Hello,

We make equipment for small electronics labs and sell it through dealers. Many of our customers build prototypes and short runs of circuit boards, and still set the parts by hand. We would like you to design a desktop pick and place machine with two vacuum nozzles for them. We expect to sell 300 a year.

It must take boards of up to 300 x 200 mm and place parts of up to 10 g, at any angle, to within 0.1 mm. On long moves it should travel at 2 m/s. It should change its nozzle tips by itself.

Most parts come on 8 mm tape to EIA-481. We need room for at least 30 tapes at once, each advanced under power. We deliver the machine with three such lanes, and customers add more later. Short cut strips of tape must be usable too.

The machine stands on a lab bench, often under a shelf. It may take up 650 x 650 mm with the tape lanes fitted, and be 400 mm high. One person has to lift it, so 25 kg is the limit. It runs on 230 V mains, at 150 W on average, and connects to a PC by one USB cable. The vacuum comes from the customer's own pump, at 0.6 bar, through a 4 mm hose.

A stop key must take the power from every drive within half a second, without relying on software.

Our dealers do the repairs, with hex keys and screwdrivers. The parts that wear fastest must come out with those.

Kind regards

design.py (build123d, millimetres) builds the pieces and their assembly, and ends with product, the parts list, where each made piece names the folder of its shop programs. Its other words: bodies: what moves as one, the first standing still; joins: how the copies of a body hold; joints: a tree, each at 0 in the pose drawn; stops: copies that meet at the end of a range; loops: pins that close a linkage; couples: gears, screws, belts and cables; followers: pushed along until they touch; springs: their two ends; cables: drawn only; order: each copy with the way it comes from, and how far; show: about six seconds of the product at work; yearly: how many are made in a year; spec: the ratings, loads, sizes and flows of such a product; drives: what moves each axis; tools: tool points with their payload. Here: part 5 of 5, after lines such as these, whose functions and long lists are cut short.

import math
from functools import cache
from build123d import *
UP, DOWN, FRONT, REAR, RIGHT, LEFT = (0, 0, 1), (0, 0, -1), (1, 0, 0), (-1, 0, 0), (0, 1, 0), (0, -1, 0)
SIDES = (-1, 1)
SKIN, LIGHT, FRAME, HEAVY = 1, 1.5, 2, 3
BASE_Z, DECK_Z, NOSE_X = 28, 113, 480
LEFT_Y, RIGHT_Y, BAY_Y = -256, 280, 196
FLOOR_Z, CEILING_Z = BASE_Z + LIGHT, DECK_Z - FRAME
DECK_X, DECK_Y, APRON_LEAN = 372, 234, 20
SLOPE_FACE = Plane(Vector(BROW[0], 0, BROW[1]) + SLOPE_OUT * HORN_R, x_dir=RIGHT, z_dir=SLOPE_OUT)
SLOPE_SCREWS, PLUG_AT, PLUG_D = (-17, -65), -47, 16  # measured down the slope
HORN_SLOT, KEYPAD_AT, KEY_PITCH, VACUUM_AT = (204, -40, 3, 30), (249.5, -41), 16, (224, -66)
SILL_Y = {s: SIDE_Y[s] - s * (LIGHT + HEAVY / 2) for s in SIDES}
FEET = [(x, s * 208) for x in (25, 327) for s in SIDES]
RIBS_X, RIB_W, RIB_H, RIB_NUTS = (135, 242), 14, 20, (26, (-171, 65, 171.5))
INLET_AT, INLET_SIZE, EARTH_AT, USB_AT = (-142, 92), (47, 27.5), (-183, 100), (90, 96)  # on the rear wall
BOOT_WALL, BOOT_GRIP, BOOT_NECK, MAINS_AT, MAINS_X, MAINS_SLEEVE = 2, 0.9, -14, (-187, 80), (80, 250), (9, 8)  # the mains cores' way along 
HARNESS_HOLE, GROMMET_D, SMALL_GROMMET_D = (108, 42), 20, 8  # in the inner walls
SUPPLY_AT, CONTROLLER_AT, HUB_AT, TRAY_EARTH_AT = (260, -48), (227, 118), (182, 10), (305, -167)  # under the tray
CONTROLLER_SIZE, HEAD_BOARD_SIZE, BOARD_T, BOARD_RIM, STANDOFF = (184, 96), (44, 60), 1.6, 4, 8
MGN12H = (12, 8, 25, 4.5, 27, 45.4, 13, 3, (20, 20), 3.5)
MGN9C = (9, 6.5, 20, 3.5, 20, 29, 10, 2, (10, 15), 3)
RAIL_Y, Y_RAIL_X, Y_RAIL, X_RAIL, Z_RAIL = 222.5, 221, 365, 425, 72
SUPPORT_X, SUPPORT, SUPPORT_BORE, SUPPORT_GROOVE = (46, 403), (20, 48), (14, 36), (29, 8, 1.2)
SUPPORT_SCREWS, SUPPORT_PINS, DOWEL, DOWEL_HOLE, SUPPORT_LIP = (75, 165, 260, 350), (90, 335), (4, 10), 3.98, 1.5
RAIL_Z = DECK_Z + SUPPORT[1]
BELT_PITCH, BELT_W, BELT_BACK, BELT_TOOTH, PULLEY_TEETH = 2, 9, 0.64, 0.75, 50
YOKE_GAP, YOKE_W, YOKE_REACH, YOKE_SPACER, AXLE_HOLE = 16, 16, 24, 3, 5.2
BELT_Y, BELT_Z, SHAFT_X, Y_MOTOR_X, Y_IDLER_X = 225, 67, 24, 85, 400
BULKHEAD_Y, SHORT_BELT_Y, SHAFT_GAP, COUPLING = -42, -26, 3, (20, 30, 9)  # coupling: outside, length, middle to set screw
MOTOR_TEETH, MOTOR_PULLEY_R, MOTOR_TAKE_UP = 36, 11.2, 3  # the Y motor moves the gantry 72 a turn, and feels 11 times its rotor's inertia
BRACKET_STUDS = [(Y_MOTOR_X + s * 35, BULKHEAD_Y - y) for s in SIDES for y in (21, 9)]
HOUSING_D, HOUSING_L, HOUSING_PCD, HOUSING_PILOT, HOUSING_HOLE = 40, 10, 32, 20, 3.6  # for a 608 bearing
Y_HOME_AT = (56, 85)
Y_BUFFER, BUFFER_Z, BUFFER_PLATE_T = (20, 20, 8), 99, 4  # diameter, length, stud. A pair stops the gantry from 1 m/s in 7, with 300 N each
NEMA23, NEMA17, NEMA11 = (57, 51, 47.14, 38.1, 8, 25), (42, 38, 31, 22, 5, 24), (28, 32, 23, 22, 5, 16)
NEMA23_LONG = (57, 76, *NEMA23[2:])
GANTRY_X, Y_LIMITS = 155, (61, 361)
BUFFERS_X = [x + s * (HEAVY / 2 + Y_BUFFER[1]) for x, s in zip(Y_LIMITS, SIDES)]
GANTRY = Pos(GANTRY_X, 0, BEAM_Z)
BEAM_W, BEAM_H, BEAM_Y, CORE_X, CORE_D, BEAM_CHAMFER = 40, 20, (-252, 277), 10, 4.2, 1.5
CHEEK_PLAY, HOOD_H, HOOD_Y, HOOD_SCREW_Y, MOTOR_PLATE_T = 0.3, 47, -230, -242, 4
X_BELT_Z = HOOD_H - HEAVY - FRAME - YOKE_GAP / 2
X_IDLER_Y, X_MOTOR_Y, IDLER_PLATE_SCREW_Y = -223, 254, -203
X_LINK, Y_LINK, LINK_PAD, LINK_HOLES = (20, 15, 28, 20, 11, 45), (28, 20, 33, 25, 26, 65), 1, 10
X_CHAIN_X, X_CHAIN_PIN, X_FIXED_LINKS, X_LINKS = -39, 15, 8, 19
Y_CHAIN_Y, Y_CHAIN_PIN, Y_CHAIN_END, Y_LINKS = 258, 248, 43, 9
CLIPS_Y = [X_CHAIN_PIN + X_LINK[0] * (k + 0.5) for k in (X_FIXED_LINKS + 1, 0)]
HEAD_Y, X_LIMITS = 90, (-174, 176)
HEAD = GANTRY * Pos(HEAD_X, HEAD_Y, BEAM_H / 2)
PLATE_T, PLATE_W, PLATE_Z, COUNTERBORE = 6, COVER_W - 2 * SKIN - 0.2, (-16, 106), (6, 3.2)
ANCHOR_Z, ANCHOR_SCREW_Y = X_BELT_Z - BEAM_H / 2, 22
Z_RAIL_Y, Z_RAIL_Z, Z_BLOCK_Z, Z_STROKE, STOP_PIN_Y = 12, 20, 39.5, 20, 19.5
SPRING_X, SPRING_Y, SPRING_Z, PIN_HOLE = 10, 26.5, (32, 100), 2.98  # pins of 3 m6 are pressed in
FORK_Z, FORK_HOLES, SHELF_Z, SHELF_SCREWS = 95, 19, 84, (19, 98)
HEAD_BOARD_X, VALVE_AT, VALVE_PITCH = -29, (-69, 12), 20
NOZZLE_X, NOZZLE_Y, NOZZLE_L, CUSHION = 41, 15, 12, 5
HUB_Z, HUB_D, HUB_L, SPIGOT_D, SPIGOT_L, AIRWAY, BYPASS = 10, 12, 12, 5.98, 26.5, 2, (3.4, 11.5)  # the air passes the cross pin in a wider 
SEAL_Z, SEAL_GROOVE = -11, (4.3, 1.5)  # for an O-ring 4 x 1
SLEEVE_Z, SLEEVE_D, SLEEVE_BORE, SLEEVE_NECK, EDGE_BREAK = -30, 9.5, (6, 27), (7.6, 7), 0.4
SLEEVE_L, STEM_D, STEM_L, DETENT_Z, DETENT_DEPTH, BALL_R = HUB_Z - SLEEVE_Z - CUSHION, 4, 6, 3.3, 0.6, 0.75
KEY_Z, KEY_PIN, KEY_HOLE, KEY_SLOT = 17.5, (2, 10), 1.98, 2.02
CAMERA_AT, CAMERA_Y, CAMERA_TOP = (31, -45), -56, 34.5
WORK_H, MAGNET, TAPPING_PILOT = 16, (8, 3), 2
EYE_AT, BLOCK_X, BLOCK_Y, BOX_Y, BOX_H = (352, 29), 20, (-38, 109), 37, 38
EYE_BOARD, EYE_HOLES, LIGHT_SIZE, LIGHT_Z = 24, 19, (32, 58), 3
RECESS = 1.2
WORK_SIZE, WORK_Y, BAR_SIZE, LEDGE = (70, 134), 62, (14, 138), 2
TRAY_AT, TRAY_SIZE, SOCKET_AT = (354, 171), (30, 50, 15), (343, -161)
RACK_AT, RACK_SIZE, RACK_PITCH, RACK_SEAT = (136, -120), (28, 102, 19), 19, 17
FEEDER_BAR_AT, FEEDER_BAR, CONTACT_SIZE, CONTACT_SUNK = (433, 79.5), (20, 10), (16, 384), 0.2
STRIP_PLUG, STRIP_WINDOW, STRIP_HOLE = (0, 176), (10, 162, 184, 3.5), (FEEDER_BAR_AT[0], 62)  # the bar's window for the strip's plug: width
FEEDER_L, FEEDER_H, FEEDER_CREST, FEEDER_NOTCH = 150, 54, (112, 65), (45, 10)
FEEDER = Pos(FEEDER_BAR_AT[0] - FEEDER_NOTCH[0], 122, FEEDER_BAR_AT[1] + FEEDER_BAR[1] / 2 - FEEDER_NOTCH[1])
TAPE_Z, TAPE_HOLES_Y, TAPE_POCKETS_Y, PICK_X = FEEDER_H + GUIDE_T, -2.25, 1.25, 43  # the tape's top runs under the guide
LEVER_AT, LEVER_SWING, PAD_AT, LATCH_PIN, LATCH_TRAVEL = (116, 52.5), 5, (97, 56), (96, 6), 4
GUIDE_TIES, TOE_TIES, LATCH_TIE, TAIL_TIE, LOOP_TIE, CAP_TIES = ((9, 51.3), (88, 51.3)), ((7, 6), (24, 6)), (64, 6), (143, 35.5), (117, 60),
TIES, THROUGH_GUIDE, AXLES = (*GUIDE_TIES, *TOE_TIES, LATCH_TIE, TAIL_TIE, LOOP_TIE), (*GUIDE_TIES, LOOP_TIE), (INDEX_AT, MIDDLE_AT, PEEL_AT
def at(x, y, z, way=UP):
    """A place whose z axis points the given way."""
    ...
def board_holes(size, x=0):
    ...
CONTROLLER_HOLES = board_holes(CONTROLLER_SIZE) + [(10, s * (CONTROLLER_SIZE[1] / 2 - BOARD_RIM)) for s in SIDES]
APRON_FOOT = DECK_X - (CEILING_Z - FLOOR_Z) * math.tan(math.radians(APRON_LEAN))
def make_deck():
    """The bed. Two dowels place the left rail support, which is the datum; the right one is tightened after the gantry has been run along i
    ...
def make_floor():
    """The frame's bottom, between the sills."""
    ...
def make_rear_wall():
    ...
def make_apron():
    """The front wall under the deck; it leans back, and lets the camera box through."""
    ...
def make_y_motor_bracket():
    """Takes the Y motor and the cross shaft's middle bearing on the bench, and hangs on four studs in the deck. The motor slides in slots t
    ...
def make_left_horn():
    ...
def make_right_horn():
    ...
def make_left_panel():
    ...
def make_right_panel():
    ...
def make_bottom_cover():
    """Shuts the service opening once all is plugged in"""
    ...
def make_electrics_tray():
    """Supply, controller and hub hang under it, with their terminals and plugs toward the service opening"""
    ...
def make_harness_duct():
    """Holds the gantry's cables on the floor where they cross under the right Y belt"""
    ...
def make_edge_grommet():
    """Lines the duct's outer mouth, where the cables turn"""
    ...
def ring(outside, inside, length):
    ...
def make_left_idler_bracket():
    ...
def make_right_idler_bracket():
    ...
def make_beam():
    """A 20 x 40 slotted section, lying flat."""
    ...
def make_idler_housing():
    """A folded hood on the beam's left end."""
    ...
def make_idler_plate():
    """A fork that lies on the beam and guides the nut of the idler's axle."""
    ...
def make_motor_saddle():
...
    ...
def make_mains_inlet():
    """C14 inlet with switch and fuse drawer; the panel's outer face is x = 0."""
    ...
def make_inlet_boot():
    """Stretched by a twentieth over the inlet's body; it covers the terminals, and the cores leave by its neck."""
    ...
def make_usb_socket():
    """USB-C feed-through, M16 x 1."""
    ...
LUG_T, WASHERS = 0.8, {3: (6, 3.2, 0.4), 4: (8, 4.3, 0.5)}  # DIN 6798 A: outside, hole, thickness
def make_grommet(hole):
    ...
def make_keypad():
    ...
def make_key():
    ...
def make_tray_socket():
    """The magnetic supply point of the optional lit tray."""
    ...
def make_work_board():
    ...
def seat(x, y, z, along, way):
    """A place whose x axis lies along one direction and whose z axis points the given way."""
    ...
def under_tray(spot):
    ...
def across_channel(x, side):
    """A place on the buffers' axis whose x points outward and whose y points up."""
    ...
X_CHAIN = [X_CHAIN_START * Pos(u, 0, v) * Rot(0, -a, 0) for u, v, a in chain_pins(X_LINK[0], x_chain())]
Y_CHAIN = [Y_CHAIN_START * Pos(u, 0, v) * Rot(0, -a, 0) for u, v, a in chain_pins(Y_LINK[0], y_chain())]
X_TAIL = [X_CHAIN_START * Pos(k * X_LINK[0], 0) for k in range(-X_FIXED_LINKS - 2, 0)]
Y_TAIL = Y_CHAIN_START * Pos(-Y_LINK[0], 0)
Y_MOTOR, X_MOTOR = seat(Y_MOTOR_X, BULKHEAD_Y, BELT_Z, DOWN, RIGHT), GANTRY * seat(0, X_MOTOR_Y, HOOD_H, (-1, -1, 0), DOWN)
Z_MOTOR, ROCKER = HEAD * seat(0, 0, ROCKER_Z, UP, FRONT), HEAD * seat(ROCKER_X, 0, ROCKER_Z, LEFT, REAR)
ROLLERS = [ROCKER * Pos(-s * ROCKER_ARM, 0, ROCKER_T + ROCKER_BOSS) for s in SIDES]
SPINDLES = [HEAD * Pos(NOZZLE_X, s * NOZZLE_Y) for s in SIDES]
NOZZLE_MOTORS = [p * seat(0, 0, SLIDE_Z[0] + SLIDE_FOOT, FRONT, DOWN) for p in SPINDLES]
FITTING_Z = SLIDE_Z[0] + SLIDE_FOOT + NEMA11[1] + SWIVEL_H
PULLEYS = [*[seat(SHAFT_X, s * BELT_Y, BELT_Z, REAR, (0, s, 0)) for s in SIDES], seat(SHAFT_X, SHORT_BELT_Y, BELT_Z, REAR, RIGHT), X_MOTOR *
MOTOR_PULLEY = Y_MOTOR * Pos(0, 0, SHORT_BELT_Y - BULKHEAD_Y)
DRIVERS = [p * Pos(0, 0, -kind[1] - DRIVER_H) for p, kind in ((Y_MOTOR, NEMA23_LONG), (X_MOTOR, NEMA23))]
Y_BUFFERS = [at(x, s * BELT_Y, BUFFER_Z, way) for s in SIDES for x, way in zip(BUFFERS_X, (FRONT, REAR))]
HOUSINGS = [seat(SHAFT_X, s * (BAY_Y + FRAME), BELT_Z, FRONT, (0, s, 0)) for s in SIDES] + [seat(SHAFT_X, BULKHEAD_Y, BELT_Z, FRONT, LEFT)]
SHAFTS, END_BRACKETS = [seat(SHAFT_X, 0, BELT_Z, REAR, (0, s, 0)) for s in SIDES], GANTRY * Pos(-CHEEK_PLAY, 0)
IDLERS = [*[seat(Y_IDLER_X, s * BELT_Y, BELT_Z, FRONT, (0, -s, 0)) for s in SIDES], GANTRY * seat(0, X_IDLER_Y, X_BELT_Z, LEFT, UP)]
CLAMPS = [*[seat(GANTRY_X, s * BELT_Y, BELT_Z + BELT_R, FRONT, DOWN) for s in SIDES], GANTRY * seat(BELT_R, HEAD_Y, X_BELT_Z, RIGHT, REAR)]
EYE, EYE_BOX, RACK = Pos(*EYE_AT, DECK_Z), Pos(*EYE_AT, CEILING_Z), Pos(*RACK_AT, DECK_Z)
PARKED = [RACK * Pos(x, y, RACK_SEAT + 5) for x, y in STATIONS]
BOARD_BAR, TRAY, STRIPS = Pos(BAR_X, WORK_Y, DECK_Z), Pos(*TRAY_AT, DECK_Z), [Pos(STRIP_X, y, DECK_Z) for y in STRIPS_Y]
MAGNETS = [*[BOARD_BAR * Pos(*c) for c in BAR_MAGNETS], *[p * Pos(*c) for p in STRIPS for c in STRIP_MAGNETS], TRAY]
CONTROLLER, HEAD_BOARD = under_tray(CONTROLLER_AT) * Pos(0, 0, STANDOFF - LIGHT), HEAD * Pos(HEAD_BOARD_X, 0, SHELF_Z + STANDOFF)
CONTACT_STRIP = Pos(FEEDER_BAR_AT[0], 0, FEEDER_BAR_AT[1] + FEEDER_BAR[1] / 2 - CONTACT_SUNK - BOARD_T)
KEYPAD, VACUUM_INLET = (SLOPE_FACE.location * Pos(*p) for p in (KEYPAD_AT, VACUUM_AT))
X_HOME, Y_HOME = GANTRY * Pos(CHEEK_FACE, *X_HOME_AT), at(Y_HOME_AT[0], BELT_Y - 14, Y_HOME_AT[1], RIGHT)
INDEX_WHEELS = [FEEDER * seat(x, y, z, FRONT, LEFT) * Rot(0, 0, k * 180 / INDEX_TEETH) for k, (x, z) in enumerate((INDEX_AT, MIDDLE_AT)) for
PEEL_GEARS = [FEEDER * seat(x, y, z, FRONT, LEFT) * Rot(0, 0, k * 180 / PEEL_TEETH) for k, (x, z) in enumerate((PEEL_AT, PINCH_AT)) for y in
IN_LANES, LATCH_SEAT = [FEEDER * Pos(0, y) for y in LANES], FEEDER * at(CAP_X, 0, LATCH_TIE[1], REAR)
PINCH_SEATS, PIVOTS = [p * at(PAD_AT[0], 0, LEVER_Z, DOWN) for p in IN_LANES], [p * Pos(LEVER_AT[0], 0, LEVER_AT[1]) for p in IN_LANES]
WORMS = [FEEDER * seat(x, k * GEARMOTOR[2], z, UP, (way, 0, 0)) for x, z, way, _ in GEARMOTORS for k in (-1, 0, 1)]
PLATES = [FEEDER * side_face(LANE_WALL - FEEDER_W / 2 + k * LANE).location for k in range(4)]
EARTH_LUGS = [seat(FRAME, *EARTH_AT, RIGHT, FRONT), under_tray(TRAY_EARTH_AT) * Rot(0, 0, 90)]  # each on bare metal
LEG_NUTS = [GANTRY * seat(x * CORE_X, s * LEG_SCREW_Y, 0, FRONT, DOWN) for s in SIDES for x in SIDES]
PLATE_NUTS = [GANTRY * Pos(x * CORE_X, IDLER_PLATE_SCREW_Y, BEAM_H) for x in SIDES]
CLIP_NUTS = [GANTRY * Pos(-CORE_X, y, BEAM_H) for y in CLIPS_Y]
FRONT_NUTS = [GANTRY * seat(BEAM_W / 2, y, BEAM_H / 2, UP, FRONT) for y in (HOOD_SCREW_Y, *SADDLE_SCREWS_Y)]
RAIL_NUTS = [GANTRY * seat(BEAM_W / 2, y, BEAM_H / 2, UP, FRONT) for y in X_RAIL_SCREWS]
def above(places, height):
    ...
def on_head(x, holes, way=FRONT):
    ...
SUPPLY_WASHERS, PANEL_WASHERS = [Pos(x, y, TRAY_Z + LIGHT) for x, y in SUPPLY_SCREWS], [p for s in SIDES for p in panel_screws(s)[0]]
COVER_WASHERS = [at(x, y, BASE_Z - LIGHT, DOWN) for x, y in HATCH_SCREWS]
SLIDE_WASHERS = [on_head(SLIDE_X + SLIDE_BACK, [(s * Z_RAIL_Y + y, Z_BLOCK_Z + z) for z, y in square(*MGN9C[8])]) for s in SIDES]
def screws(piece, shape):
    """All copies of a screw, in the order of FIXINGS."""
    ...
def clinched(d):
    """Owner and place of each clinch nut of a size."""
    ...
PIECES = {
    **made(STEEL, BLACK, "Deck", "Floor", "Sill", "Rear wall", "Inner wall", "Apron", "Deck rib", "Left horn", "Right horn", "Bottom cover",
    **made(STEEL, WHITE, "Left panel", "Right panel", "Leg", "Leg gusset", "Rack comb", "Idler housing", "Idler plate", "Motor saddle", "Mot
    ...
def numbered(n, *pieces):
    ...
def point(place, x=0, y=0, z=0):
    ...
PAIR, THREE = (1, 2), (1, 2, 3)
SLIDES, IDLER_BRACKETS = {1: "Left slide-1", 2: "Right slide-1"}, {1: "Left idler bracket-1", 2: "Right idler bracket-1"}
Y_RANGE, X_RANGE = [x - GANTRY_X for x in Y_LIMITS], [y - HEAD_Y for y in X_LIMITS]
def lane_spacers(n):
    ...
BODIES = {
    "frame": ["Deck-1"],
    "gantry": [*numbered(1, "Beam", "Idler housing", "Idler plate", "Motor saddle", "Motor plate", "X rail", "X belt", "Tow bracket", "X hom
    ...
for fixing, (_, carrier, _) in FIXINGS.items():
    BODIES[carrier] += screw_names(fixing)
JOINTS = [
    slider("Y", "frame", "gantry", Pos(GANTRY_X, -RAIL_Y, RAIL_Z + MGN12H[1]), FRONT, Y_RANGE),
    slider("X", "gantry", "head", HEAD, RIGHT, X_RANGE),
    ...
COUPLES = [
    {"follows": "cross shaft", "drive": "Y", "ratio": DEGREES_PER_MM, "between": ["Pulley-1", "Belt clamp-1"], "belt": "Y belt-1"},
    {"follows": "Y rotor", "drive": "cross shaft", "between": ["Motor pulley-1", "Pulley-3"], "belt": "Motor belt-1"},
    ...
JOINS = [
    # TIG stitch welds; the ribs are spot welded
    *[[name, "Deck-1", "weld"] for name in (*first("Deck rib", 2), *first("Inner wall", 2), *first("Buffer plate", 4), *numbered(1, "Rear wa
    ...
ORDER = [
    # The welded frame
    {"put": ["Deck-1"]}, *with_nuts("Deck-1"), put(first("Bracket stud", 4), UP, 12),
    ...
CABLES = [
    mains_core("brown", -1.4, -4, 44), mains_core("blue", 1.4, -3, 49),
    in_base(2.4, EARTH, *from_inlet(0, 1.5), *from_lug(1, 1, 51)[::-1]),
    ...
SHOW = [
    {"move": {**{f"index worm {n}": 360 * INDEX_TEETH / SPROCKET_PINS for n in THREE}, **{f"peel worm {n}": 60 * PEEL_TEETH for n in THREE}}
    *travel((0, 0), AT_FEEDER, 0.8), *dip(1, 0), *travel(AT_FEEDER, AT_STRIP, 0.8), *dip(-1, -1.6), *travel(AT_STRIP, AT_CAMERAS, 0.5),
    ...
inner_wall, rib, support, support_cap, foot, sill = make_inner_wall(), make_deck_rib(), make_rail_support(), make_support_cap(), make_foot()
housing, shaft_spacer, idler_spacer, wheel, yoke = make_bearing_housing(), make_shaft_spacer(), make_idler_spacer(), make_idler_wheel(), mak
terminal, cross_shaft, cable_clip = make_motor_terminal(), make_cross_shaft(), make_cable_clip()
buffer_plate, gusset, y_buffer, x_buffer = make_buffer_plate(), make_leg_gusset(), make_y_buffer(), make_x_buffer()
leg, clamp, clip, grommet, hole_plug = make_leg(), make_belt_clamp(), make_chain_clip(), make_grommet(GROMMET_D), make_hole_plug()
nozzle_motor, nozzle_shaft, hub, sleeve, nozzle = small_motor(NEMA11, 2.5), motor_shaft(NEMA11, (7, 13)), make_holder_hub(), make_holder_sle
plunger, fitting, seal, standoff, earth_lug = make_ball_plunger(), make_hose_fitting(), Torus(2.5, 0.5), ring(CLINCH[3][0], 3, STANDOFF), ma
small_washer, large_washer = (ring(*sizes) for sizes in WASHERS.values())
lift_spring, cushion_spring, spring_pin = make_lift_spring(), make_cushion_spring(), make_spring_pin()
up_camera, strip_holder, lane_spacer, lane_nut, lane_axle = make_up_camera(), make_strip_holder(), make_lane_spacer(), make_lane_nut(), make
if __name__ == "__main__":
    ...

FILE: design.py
    feeder_board, contacts, tape_bed, tape_roof, chute, leaf = make_feeder_board(), make_contact_block(), make_tape_bed(), make_tape_roof(), make_tape_chute(), make_tape_leaf()
    pinch_lever, pinch_gear, pinch_spring, film_loop = make_pinch_lever(), make_pinch_gear(), make_pinch_spring(), make_film_loop()
    index_wheel, sprocket, peel_gear = make_index_wheel(), make_sprocket(), make_peel_gear()
    index_motor, index_worm, peel_motor, peel_worm = make_gearmotor(encoder=True), make_worm(), make_gearmotor(), make_worm()
    apron_out = Vector(FRONT).rotate(Axis.Y, APRON_LEAN)
    assembly = Compound(children=[
        Pos() * make_deck(),  # Deck-1
        Pos() * make_floor(),  # Floor-1
        *[Pos(0, SILL_Y[s]) * sill for s in SIDES],  # Sill
        Pos() * make_rear_wall(),  # Rear wall-1
        *[Pos(0, s * (BAY_Y + FRAME / 2)) * inner_wall for s in SIDES],  # Inner wall
        seat(APRON_FOOT, 0, FLOOR_Z, RIGHT, apron_out) * make_apron(),  # Apron-1
        *[Pos(x, 0, CEILING_Z) * rib for x in RIBS_X],  # Deck rib
        Pos() * make_y_motor_bracket(),  # Y motor bracket-1
        Pos() * make_left_horn(),  # Left horn-1
        Pos() * make_right_horn(),  # Right horn-1
        Pos() * make_left_panel(),  # Left panel-1
        Pos() * make_right_panel(),  # Right panel-1
        Pos() * make_bottom_cover(),  # Bottom cover-1
        Pos() * make_electrics_tray(),  # Electrics tray-1
        Pos(HARNESS_HOLE[0], BELT_Y, FLOOR_Z) * make_harness_duct(),  # Harness duct-1
        Pos(HARNESS_HOLE[0], BELT_Y, FLOOR_Z) * make_edge_grommet(),  # Edge grommet-1
        *[across_channel(x + end * BUFFER_PLATE_T / 2, s) * buffer_plate for s in SIDES for x, end in zip(BUFFERS_X, SIDES)],  # Buffer plate
        *[p * y_buffer for p in Y_BUFFERS],  # Y buffer
        *[at(x, y, DECK_Z, DOWN) * stud(10) for x, y in BRACKET_STUDS],  # Bracket stud
        *[Pos(x, y, BASE_Z) * foot for x, y in FEET],  # Foot
        *[p * clinch_nut(3) for owner, p in clinched(3)],  # Clinch nut M3
        *[p * clinch_nut(4) for owner, p in clinched(4)],  # Clinch nut M4
        *[p * clinch_nut(5) for owner, p in clinched(5)],  # Clinch nut M5
        *[Pos(0, s * RAIL_Y, DECK_Z) * support for s in SIDES],  # Rail support
        *[Pos(x, -RAIL_Y, DECK_Z - 4) * pin(*DOWEL) for x in SUPPORT_PINS],  # Support pin
        *[seat(x, s * RAIL_Y, DECK_Z + SUPPORT[1] / 2, way, UP) * support_cap for x, way in zip(SUPPORT_X, (REAR, FRONT)) for s in SIDES],  # Support cap
        *[Pos(Y_RAIL_X, s * RAIL_Y, RAIL_Z) * rail(MGN12H, Y_RAIL, 15) for s in SIDES],  # Y rail
        *[Pos(GANTRY_X, s * RAIL_Y, RAIL_Z) * guide_block(MGN12H) for s in SIDES],  # Y block
        *[p * cross_shaft for p in SHAFTS],  # Cross shaft
        SHAFTS[1] * make_coupling(),  # Coupling-1
        *[p * housing for p in HOUSINGS],  # Bearing housing
        *[p * outer_ring(608) for p in above(HOUSINGS, HOUSING_L - 7)],  # Shaft bearing outer
        *[p * inner_ring(608) for p in above(HOUSINGS, HOUSING_L - 7)],  # Shaft bearing inner
        *[p * shaft_spacer for p in above(HOUSINGS[:2], HOUSING_L)],  # Shaft spacer
        *[p * make_pulley() for p in PULLEYS],  # Pulley
        MOTOR_PULLEY * make_pulley(MOTOR_TEETH, MOTOR_PULLEY_R),  # Motor pulley-1
        Y_MOTOR * make_main_motor(NEMA23_LONG, 4),  # Y motor-1
        Y_MOTOR * motor_shaft(NEMA23_LONG, (3, 26)),  # Y motor shaft-1
        *[DRIVERS[0] * Pos(0, 0, 6) * Rot(0, 0, a) * terminal for a in (0, 180)],  # Y motor terminal
        X_MOTOR * make_main_motor(),  # Main motor-1
        X_MOTOR * motor_shaft(NEMA23, (4, 26)),  # Main motor shaft-1
        *[DRIVERS[1] * Pos(0, 0, 6) * Rot(0, 0, a) * terminal for a in (0, 180)],  # Motor terminal
        seat(SHAFT_X, SHORT_BELT_Y - BELT_W / 2, BELT_Z, FRONT, RIGHT) * make_motor_belt(),  # Motor belt-1
        *[seat(SHAFT_X, s * BELT_Y - BELT_W / 2, BELT_Z, FRONT, RIGHT) * belt(Y_IDLER_X - SHAFT_X) for s in SIDES],  # Y belt
        GANTRY * seat(0, X_IDLER_Y, X_BELT_Z - BELT_W / 2, RIGHT, UP) * belt(X_MOTOR_Y - X_IDLER_Y),  # X belt-1
        *[p * wheel for p in IDLERS],  # Idler wheel
        *[p * yoke for p in IDLERS],  # Idler yoke
        *[p * Pos(0, 0, z) * outer_ring(625) for p in IDLERS for z in (-5, 0)],  # Idler bearing outer
        *[p * Pos(0, 0, z) * inner_ring(625) for p in IDLERS for z in (-5, 0)],  # Idler bearing inner
        *[p * Pos(0, 0, z) * idler_spacer for p in IDLERS for z in (-YOKE_GAP / 2, 5)],  # Idler spacer
        Pos() * make_left_idler_bracket(),  # Left idler bracket-1
        Pos() * make_right_idler_bracket(),  # Right idler bracket-1
        *[p * clamp for p in CLAMPS],  # Belt clamp
        GANTRY * make_beam(),  # Beam-1
        *[GANTRY * Rot(0, 0, a) * leg for a in (180, 0)],  # Leg
        *[across_channel(GANTRY_X, s) * gusset for s in SIDES],  # Leg gusset
        END_BRACKETS * make_idler_housing(),  # Idler housing-1
        GANTRY * make_idler_plate(),  # Idler plate-1
        END_BRACKETS * make_motor_saddle(),  # Motor saddle-1
        GANTRY * Pos(0, X_MOTOR_Y, HOOD_H) * make_motor_plate(),  # Motor plate-1
        GANTRY * seat(BEAM_W / 2, 0, BEAM_H / 2, RIGHT, FRONT) * rail(MGN12H, X_RAIL, 17),  # X rail-1
        GANTRY * seat(BEAM_W / 2, HEAD_Y, BEAM_H / 2, RIGHT, FRONT) * guide_block(MGN12H),  # X block-1
        *[p * slot_nut(3) for p in RAIL_NUTS],  # Slot nut M3

        *[p * slot_nut(4) for p in LEG_NUTS + PLATE_NUTS + CLIP_NUTS + FRONT_NUTS],  # Slot nut M4
        *[GANTRY * Pos(0, y, BEAM_H) * clip for y in CLIPS_Y],  # Chain clip
        GANTRY * make_tow_bracket(),  # Tow bracket-1
        *[p * chain_link(X_LINK) for p in X_TAIL[1:-1] + X_CHAIN[:-1]],  # X chain link
        *[p * chain_link(X_LINK, True) for p in (X_TAIL[0], X_TAIL[-1], X_CHAIN[-1])],  # X chain anchor
        *[p * chain_link(Y_LINK) for p in Y_CHAIN[:-1]],  # Y chain link
        *[p * chain_link(Y_LINK, True) for p in (Y_TAIL, Y_CHAIN[-1])],  # Y chain anchor
        X_HOME * make_home_switch(),  # X home switch-1
        X_HOME * make_switch_lever(),  # X home lever-1
        Y_HOME * make_proximity_switch(),  # Y home sensor-1
        HEAD * make_head_plate(),  # Head plate-1
        HEAD * make_belt_anchor(),  # Belt anchor-1
        *[HEAD * seat(x - ANCHOR_T, y, ANCHOR_Z, DOWN, FRONT) * x_buffer for x, y in ((ANCHOR_RELIEF[1], ANCHOR_Y[0] - X_BUFFER[1]), (0, ANCHOR_Y[1]))],  # X buffer
        HEAD * at(STRIKER_AT[0], ANCHOR_Y[1], STRIKER_AT[1], RIGHT) * make_home_striker(),  # Home striker-1
        HEAD * make_head_shelf(),  # Head shelf-1
        HEAD * make_head_cover(),  # Head cover-1
        HEAD * make_head_lid(),  # Head lid-1
        HEAD * make_camera_bracket(),  # Camera bracket-1
        HEAD * Pos(*CAMERA_AT, CAMERA_TOP - FRAME) * make_down_camera(),  # Down camera-1
        Z_MOTOR * small_motor(NEMA17, 3),  # Z motor-1
        Z_MOTOR * motor_shaft(NEMA17, (6, 25)),  # Z motor shaft-1
        ROCKER * make_rocker(),  # Rocker-1
        *[p * outer_ring(624) for p in ROLLERS],  # Roller outer
        *[p * inner_ring(624) for p in ROLLERS],  # Roller inner
        *[HEAD * seat(PLATE_T, s * Z_RAIL_Y, Z_RAIL_Z, UP, FRONT) * rail(MGN9C, Z_RAIL, 3) for s in SIDES],  # Z rail
        *[HEAD * seat(PLATE_T, s * Z_RAIL_Y, Z_BLOCK_Z, UP, FRONT) * guide_block(MGN9C) for s in SIDES],  # Z block
        HEAD * make_left_slide(),  # Left slide-1
        HEAD * make_right_slide(),  # Right slide-1
        *[p * pin(3, 12) for p in on_head(0, STOP_PINS)],  # Plate pin
        *[p * spring_pin for p in on_head(2 * SPRING_X, [(s * SPRING_Y, SPRING_Z[0]) for s in SIDES], REAR) + on_head(0, SPRING_PINS)],  # Spring pin
        *[HEAD * Pos(SPRING_X, s * SPRING_Y, SPRING_Z[0] + 1.5) * lift_spring for s in SIDES],  # Lift spring
        *[p * nozzle_motor for p in NOZZLE_MOTORS],  # Nozzle motor
        *[p * nozzle_shaft for p in NOZZLE_MOTORS],  # Nozzle motor shaft
        *[p * fitting for p in above(SPINDLES, FITTING_Z)],  # Hose fitting
        *[p * hub for p in above(SPINDLES, HUB_Z)],  # Holder hub
        *[p * seal for p in above(SPINDLES, HUB_Z + SEAL_Z)],  # Holder seal
        *[p * cushion_spring for p in above(SPINDLES, HUB_Z - CUSHION_SPRING[1])],  # Cushion spring
        *[p * sleeve for p in above(SPINDLES, SLEEVE_Z)],  # Holder sleeve
        *[p * at(-KEY_PIN[1] / 2, 0, SLEEVE_Z + KEY_Z, FRONT) * pin(*KEY_PIN) for p in SPINDLES],  # Holder pin
        *[p * at(STEM_D / 2 - DETENT_DEPTH + BALL_R * (math.sqrt(2) - 1), 0, SLEEVE_Z + DETENT_Z, FRONT) * plunger for p in SPINDLES],  # Ball plunger
        *[p * nozzle for p in above(SPINDLES, SLEEVE_Z)],  # Nozzle
        PARKED[0] * make_nozzle("Medium nozzle"),  # Medium nozzle-1
        PARKED[1] * make_nozzle("Large nozzle"),  # Large nozzle-1
        PARKED[2] * make_nozzle("Wide nozzle"),  # Wide nozzle-1
        HEAD * Pos(PLATE_T, 0, FORK_Z) * make_optical_fork(),  # Optical fork-1
        HEAD * Pos(*VALVE_AT, SHELF_Z + LIGHT) * make_valve_pair(),  # Valve pair-1
        HEAD_BOARD * make_head_board(),  # Head board-1
        CONTROLLER * make_controller(),  # Controller-1
        *[p * Pos(x, y, -STANDOFF) * standoff for p, spots in ((CONTROLLER, CONTROLLER_HOLES), (HEAD_BOARD, board_holes(HEAD_BOARD_SIZE))) for x, y in spots],  # Standoff
        under_tray(SUPPLY_AT) * make_power_supply(),  # Power supply-1
        under_tray(HUB_AT) * make_usb_hub(),  # USB hub-1
        Pos(0, *INLET_AT) * make_mains_inlet(),  # Mains inlet-1
        Pos(0, *INLET_AT) * make_inlet_boot(),  # Inlet boot-1
        at(MAINS_X[0], *MAINS_AT, FRONT) * ring(*MAINS_SLEEVE, MAINS_X[1] - MAINS_X[0]),  # Mains sleeve-1
        *[Pos(x - s * 10, *MAINS_AT) * cable_clip for x, s in zip(MAINS_X, SIDES)],  # Cable clip
        at(0, *USB_AT, REAR) * make_usb_socket(),  # USB socket-1
        at(FRAME, *USB_AT, FRONT) * nut(16, 19, 3),  # Panel nut-1
        *[p * Pos(0, 0, -t) * stud(12) for p, t in zip(EARTH_LUGS, (FRAME, LIGHT))],  # Earth stud
        *[p * earth_lug for p in EARTH_LUGS],  # Earth lug
        *[p * small_washer for p in PANEL_WASHERS + SLIDE_WASHERS[0] + SLIDE_WASHERS[1] + COVER_WASHERS],  # Toothed washer M3
        *[p * large_washer for p in above(EARTH_LUGS, LUG_T) + SUPPLY_WASHERS],  # Toothed washer M4
        *[p * nut(4, 7, 3.2) for p in [at(x, y, CEILING_Z - FRAME, DOWN) for x, y in BRACKET_STUDS] + above(EARTH_LUGS, LUG_T + WASHERS[4][2])],  # Nut M4
        *[at(Y_HOME_AT[0], y, Y_HOME_AT[1], out) * nut(8, 13, 4) for y, out in ((BAY_Y + FRAME, RIGHT), (BAY_Y, LEFT))],  # Nut M8
        VACUUM_INLET * at(0, 0, -FRAME, DOWN) * nut(10, 13, 3),  # Union nut-1
        *[at(HARNESS_HOLE[0], s * (BAY_Y + FRAME / 2), HARNESS_HOLE[1], RIGHT) * grommet for s in SIDES],  # Grommet
        at(STRIP_HOLE[0], BAY_Y + FRAME / 2, STRIP_HOLE[1], RIGHT) * make_grommet(SMALL_GROMMET_D),  # Small grommet-1
        *[SLOPE_FACE.location * Pos(s * BELT_Y, PLUG_AT) * hole_plug for s in SIDES],  # Hole plug
        VACUUM_INLET * make_vacuum_inlet(),  # Vacuum inlet-1
        KEYPAD * make_keypad(),  # Keypad-1
        KEYPAD * Pos(0, KEY_PITCH) * make_key(),  # Stop key-1
        KEYPAD * make_key(),  # Pause key-1
        KEYPAD * Pos(0, -KEY_PITCH) * make_key(),  # Start key-1
        EYE * make_camera_block(),  # Camera block-1
        EYE * Pos(0, 0, WORK_H - RECESS) * make_cover_glass(),  # Cover glass-1
        EYE * Pos(0, 0, LIGHT_Z) * make_light_board(),  # Light board-1
        EYE_BOX * make_camera_box(),  # Camera box-1
        *[EYE_BOX * Pos(x, y, EYE_Z) * up_camera for x, y in EYES],  # Up camera
        RACK * make_nozzle_rack(),  # Nozzle rack-1
        RACK * Pos(0, 0, RACK_SIZE[2]) * make_rack_comb(),  # Rack comb-1
        BOARD_BAR * make_board_bar(),  # Board bar-1
        *[p * strip_holder for p in STRIPS[:2]],  # Strip holder
        STRIPS[2] * make_wide_strip_holder(),  # Wide strip holder-1
        TRAY * make_reject_tray(),  # Reject tray-1
        *[p * pin(*MAGNET) for p in MAGNETS],  # Magnet
        Pos(*SOCKET_AT, DECK_Z) * make_tray_socket(),  # Tray socket-1
        Pos(EYE_AT[0] - BLOCK_X + LEDGE - WORK_SIZE[0] / 2, WORK_Y, DECK_Z + WORK_H - BOARD_T) * make_work_board(),  # Work board-1
        Pos(FEEDER_BAR_AT[0], 0, FEEDER_BAR_AT[1]) * make_feeder_bar(),  # Feeder bar-1
        CONTACT_STRIP * make_contact_strip(),  # Contact strip-1
        *[p * feeder_board for p in PLATES[:3]],  # Feeder board
        PLATES[3] * make_lane_plate(),  # Lane plate-1
        *[p * Pos(FEEDER_NOTCH[0], 0, FEEDER_NOTCH[1] - CONTACT_SUNK) * contacts for p in IN_LANES],  # Contact block
        *[p * tape_bed for p in IN_LANES],  # Tape bed
        *[p * tape_roof for p in IN_LANES],  # Tape roof
        *[p * chute for p in IN_LANES],  # Tape chute
        *[p * Pos(0, TAPE_POCKETS_Y) * leaf for p in IN_LANES],  # Tape leaf
        *[p * pinch_lever for p in IN_LANES],  # Pinch lever
        *[p * pinch_spring for p in PINCH_SEATS],  # Pinch spring
        *[p * Pos(LOOP_TIE[0], 0, LOOP_TIE[1]) * film_loop for p in IN_LANES],  # Film loop
        LATCH_SEAT * make_latch_spring(),  # Latch spring-1
        FEEDER * make_tape_guide(),  # Tape guide-1
        FEEDER * make_feeder_latch(),  # Feeder latch-1
        FEEDER * make_feeder_cap(),  # Feeder cap-1
        *[p * at(x, 0, z, RIGHT) * lane_spacer for p in IN_LANES[:2] for x, z in TIES],  # Lane spacer
        *[IN_LANES[2] * at(x, 0, z, RIGHT) * lane_nut for x, z in TIES],  # Lane nut
        *[p * at(x, 0, z, RIGHT) * lane_axle for p, (x, z) in [(p, axle) for p in IN_LANES for axle in AXLES] + [(FEEDER, LATCH_PIN)]],  # Lane axle
        *[p * index_wheel for p in INDEX_WHEELS],  # Index wheel
        *[p * sprocket for p in above(INDEX_WHEELS[:3], SPROCKET_Y - SPROCKET_T / 2)],  # Sprocket
        *[p * peel_gear for p in PEEL_GEARS[:3]],  # Peel gear
        *[p * pinch_gear for p in PEEL_GEARS[3:]],  # Pinch gear
        *[p * pin(2, 8) for p in above(PEEL_GEARS[3:], -4)],  # Pinch pin
        *[p * index_motor for p in WORMS[:3]],  # Index motor
        *[p * index_worm for p in WORMS[:3]],  # Index worm
        *[p * peel_motor for p in WORMS[3:]],  # Peel motor
        *[p * peel_worm for p in WORMS[3:]],  # Peel worm
        *screws("Cap screw M2.5x8", cap_screw(2.5, 8)),  # Cap screw M2.5x8
        *screws("Cap screw M3x6", cap_screw(3, 6)),  # Cap screw M3x6
        *screws("Cap screw M3x8", cap_screw(3, 8)),  # Cap screw M3x8
        *screws("Cap screw M3x10", cap_screw(3, 10)),  # Cap screw M3x10
        *screws("Cap screw M3x16", cap_screw(3, 16)),  # Cap screw M3x16
        *screws("Cap screw M4x10", cap_screw(4, 10)),  # Cap screw M4x10
        *screws("Cap screw M4x12", cap_screw(4, 12)),  # Cap screw M4x12
        *screws("Cap screw M5x10", cap_screw(5, 10)),  # Cap screw M5x10
        *screws("Cap screw M5x12", cap_screw(5, 12)),  # Cap screw M5x12
        *screws("Cap screw M5x25", cap_screw(5, 25)),  # Cap screw M5x25
        *screws("Button screw M3x5", button_screw(3, 5)),  # Button screw M3x5
        *screws("Button screw M3x6", button_screw(3, 6)),  # Button screw M3x6
        *screws("Button screw M3x8", button_screw(3, 8)),  # Button screw M3x8
        *screws("Button screw M3x25", button_screw(3, 25)),  # Button screw M3x25
        *screws("Button screw M4x8", button_screw(4, 8)),  # Button screw M4x8
        *screws("Button screw M4x10", button_screw(4, 10)),  # Button screw M4x10
        *screws("Pan screw M2x6", pan_screw(2, 6)),  # Pan screw M2x6
        *screws("Pan screw M2x10", pan_screw(2, 10)),  # Pan screw M2x10
        *screws("Pan screw M3x4", pan_screw(3, 4)),  # Pan screw M3x4
        *screws("Pan screw M3x5", pan_screw(3, 5)),  # Pan screw M3x5
        *screws("Pan screw M3x6", pan_screw(3, 6)),  # Pan screw M3x6
        *screws("Pan screw M3x8", pan_screw(3, 8)),  # Pan screw M3x8
        *screws("Pan screw M4x5", pan_screw(4, 5)),  # Pan screw M4x5
        *screws("Set screw M3x4", set_screw(3, 4)),  # Set screw M3x4
        *screws("Set screw M4x5", set_screw(4, 5)),  # Set screw M4x5
        *screws("Tapping screw 2.2x6.5", pan_screw(2.2, 6.5)),  # Tapping screw 2.2x6.5
        *screws("Tapping screw 2.9x22", pan_screw(2.9, 22)),  # Tapping screw 2.9x22
        *screws("Wafer screw M2x4", wafer_screw(4)),  # Wafer screw M2x4
        *screws("Wafer screw M2x25", wafer_screw(25)),  # Wafer screw M2x25
        *screws("Wafer tapping screw 2x8", wafer_screw(8)),  # Wafer tapping screw 2x8
    ])


product = {
    "name": "Benchtop two-nozzle SMT pick and place machine",
    "yearly": 300,
    "pieces": PIECES,
    "bodies": BODIES,
    "joins": JOINS,
    "joints": JOINTS,
    "couples": COUPLES,
    "stops": [
        *[{"joint": "Y", "at": end, "between": ["Leg gusset-1", f"Y buffer-{n}"]} for end, n in zip(Y_RANGE, PAIR)],
        *[{"joint": "X", "at": end, "between": [f"X buffer-{n}", name]} for end, n, name in zip(X_RANGE, PAIR, ("Idler housing-1", "Motor saddle-1"))],
        *[{"joint": f"Z{n}", "at": end, "between": [f"Z block-{n}", f"Plate pin-{2 * n - k}"]} for n in PAIR for k, end in enumerate((-Z_STROKE, 0))],
        *[{"joint": f"cushion {n}", "at": end, "between": numbered(n, piece, "Holder hub")} for n in PAIR for end, piece in ((0, "Holder pin"), (CUSHION, "Holder sleeve"))],
        *[{"joint": f"pinch lever {n}", "at": end, "between": numbered(n, *pair)} for n in THREE for end, pair in ((0, ("Pinch gear", "Peel gear")), (LEVER_SWING, ("Pinch lever", "Tape roof")))],
        *[{"joint": "feeder latch", "at": end, "between": ["Feeder latch-1", name]} for end, name in ((0, "Feeder bar-1"), (LATCH_TRAVEL, lane_spacers(2)[TIES.index(LATCH_TIE)]))],
    ],
    "loops": [{"between": [f"X link {X_LINKS}", "head"], "at": point(X_CHAIN[-1]), "axis": FRONT},
              {"between": [f"Y link {Y_LINKS}", "gantry"], "at": point(Y_CHAIN[-1]), "axis": RIGHT}],
    "followers": [*[{"joint": f"Z{n}", "between": [SLIDES[n], f"Roller outer-{n}"], "toward": 1} for n in PAIR],
                  {"joint": "home lever", "between": ["X home lever-1", "Home striker-1"], "toward": -1}],
    "springs": [
        *[{"copy": f"Lift spring-{n}", "from": ["head", point(HEAD, SPRING_X, s * SPRING_Y, SPRING_Z[1] - 1.5)],
           "to": [f"slide {n}", point(HEAD, SPRING_X, s * SPRING_Y, SPRING_Z[0] + 1.5)]} for n, s in zip(PAIR, SIDES)],
        *[{"copy": f"Cushion spring-{n}", "from": [f"spindle {n}", point(p, z=HUB_Z)], "to": [f"nozzle {n}", point(p, z=HUB_Z - CUSHION_SPRING[1])]} for n, p in zip(PAIR, SPINDLES)],
        *[{"copy": f"Pinch spring-{n}", "from": ["frame", point(p, z=PINCH_SPRING[1])], "to": [f"pinch lever {n}", point(p)]} for n, p in zip(THREE, PINCH_SEATS)],
        {"copy": "Latch spring-1", "from": ["frame", point(LATCH_SEAT)], "to": ["feeder latch", point(LATCH_SEAT, z=LATCH_SPRING[1])]},
    ],
    "drives": [
        # Rated is what is left at full speed on 48 V: 0.5 N m at 1830 rpm for Y, 0.67 N m at 1320 rpm for X, 92 W each
        {"joint": "Y", "by": numbered(1, "Y motor", "Y motor shaft"), "rated": 42, "peak": 100, "speed": 2200},
        {"joint": "X", "by": numbered(1, "Main motor", "Main motor shaft"), "rated": 42, "peak": 69, "speed": 2200},
        {"joint": "Z", "by": numbered(1, "Z motor", "Z motor shaft"), "rated": 0.25, "peak": 0.4, "speed": 720},
        *[{"joint": f"R{n}", "by": numbered(n, "Nozzle motor", "Nozzle motor shaft"), "rated": 0.04, "peak": 0.06, "speed": 1800} for n in PAIR],
        *[{"joint": f"{train.lower()} worm {n}", "by": numbered(n, f"{train} motor", f"{train} worm"), "rated": 0.008, "peak": 0.025, "speed": 3600} for train in ("Index", "Peel") for n in THREE],
    ],
    "tools": [{"on": f"Nozzle-{n}", "at": point(p, z=SLEEVE_Z - NOZZLE_L), "payload_kg": 0.01} for n, p in zip(PAIR, SPINDLES)],
    "cables": CABLES,
    "order": ORDER,
    "show": SHOW,
    "spec": {"grams": 18400, "size": [None, 530, 330], "volts": 230, "watts": 150,
             "flows": [{"of": "air", "bar": 0.6, "in": point(p, z=SLEEVE_Z - NOZZLE_L + 1), "out": point(p, z=FITTING_Z + 3), "bore": 0.6} for p in SPINDLES]},
}
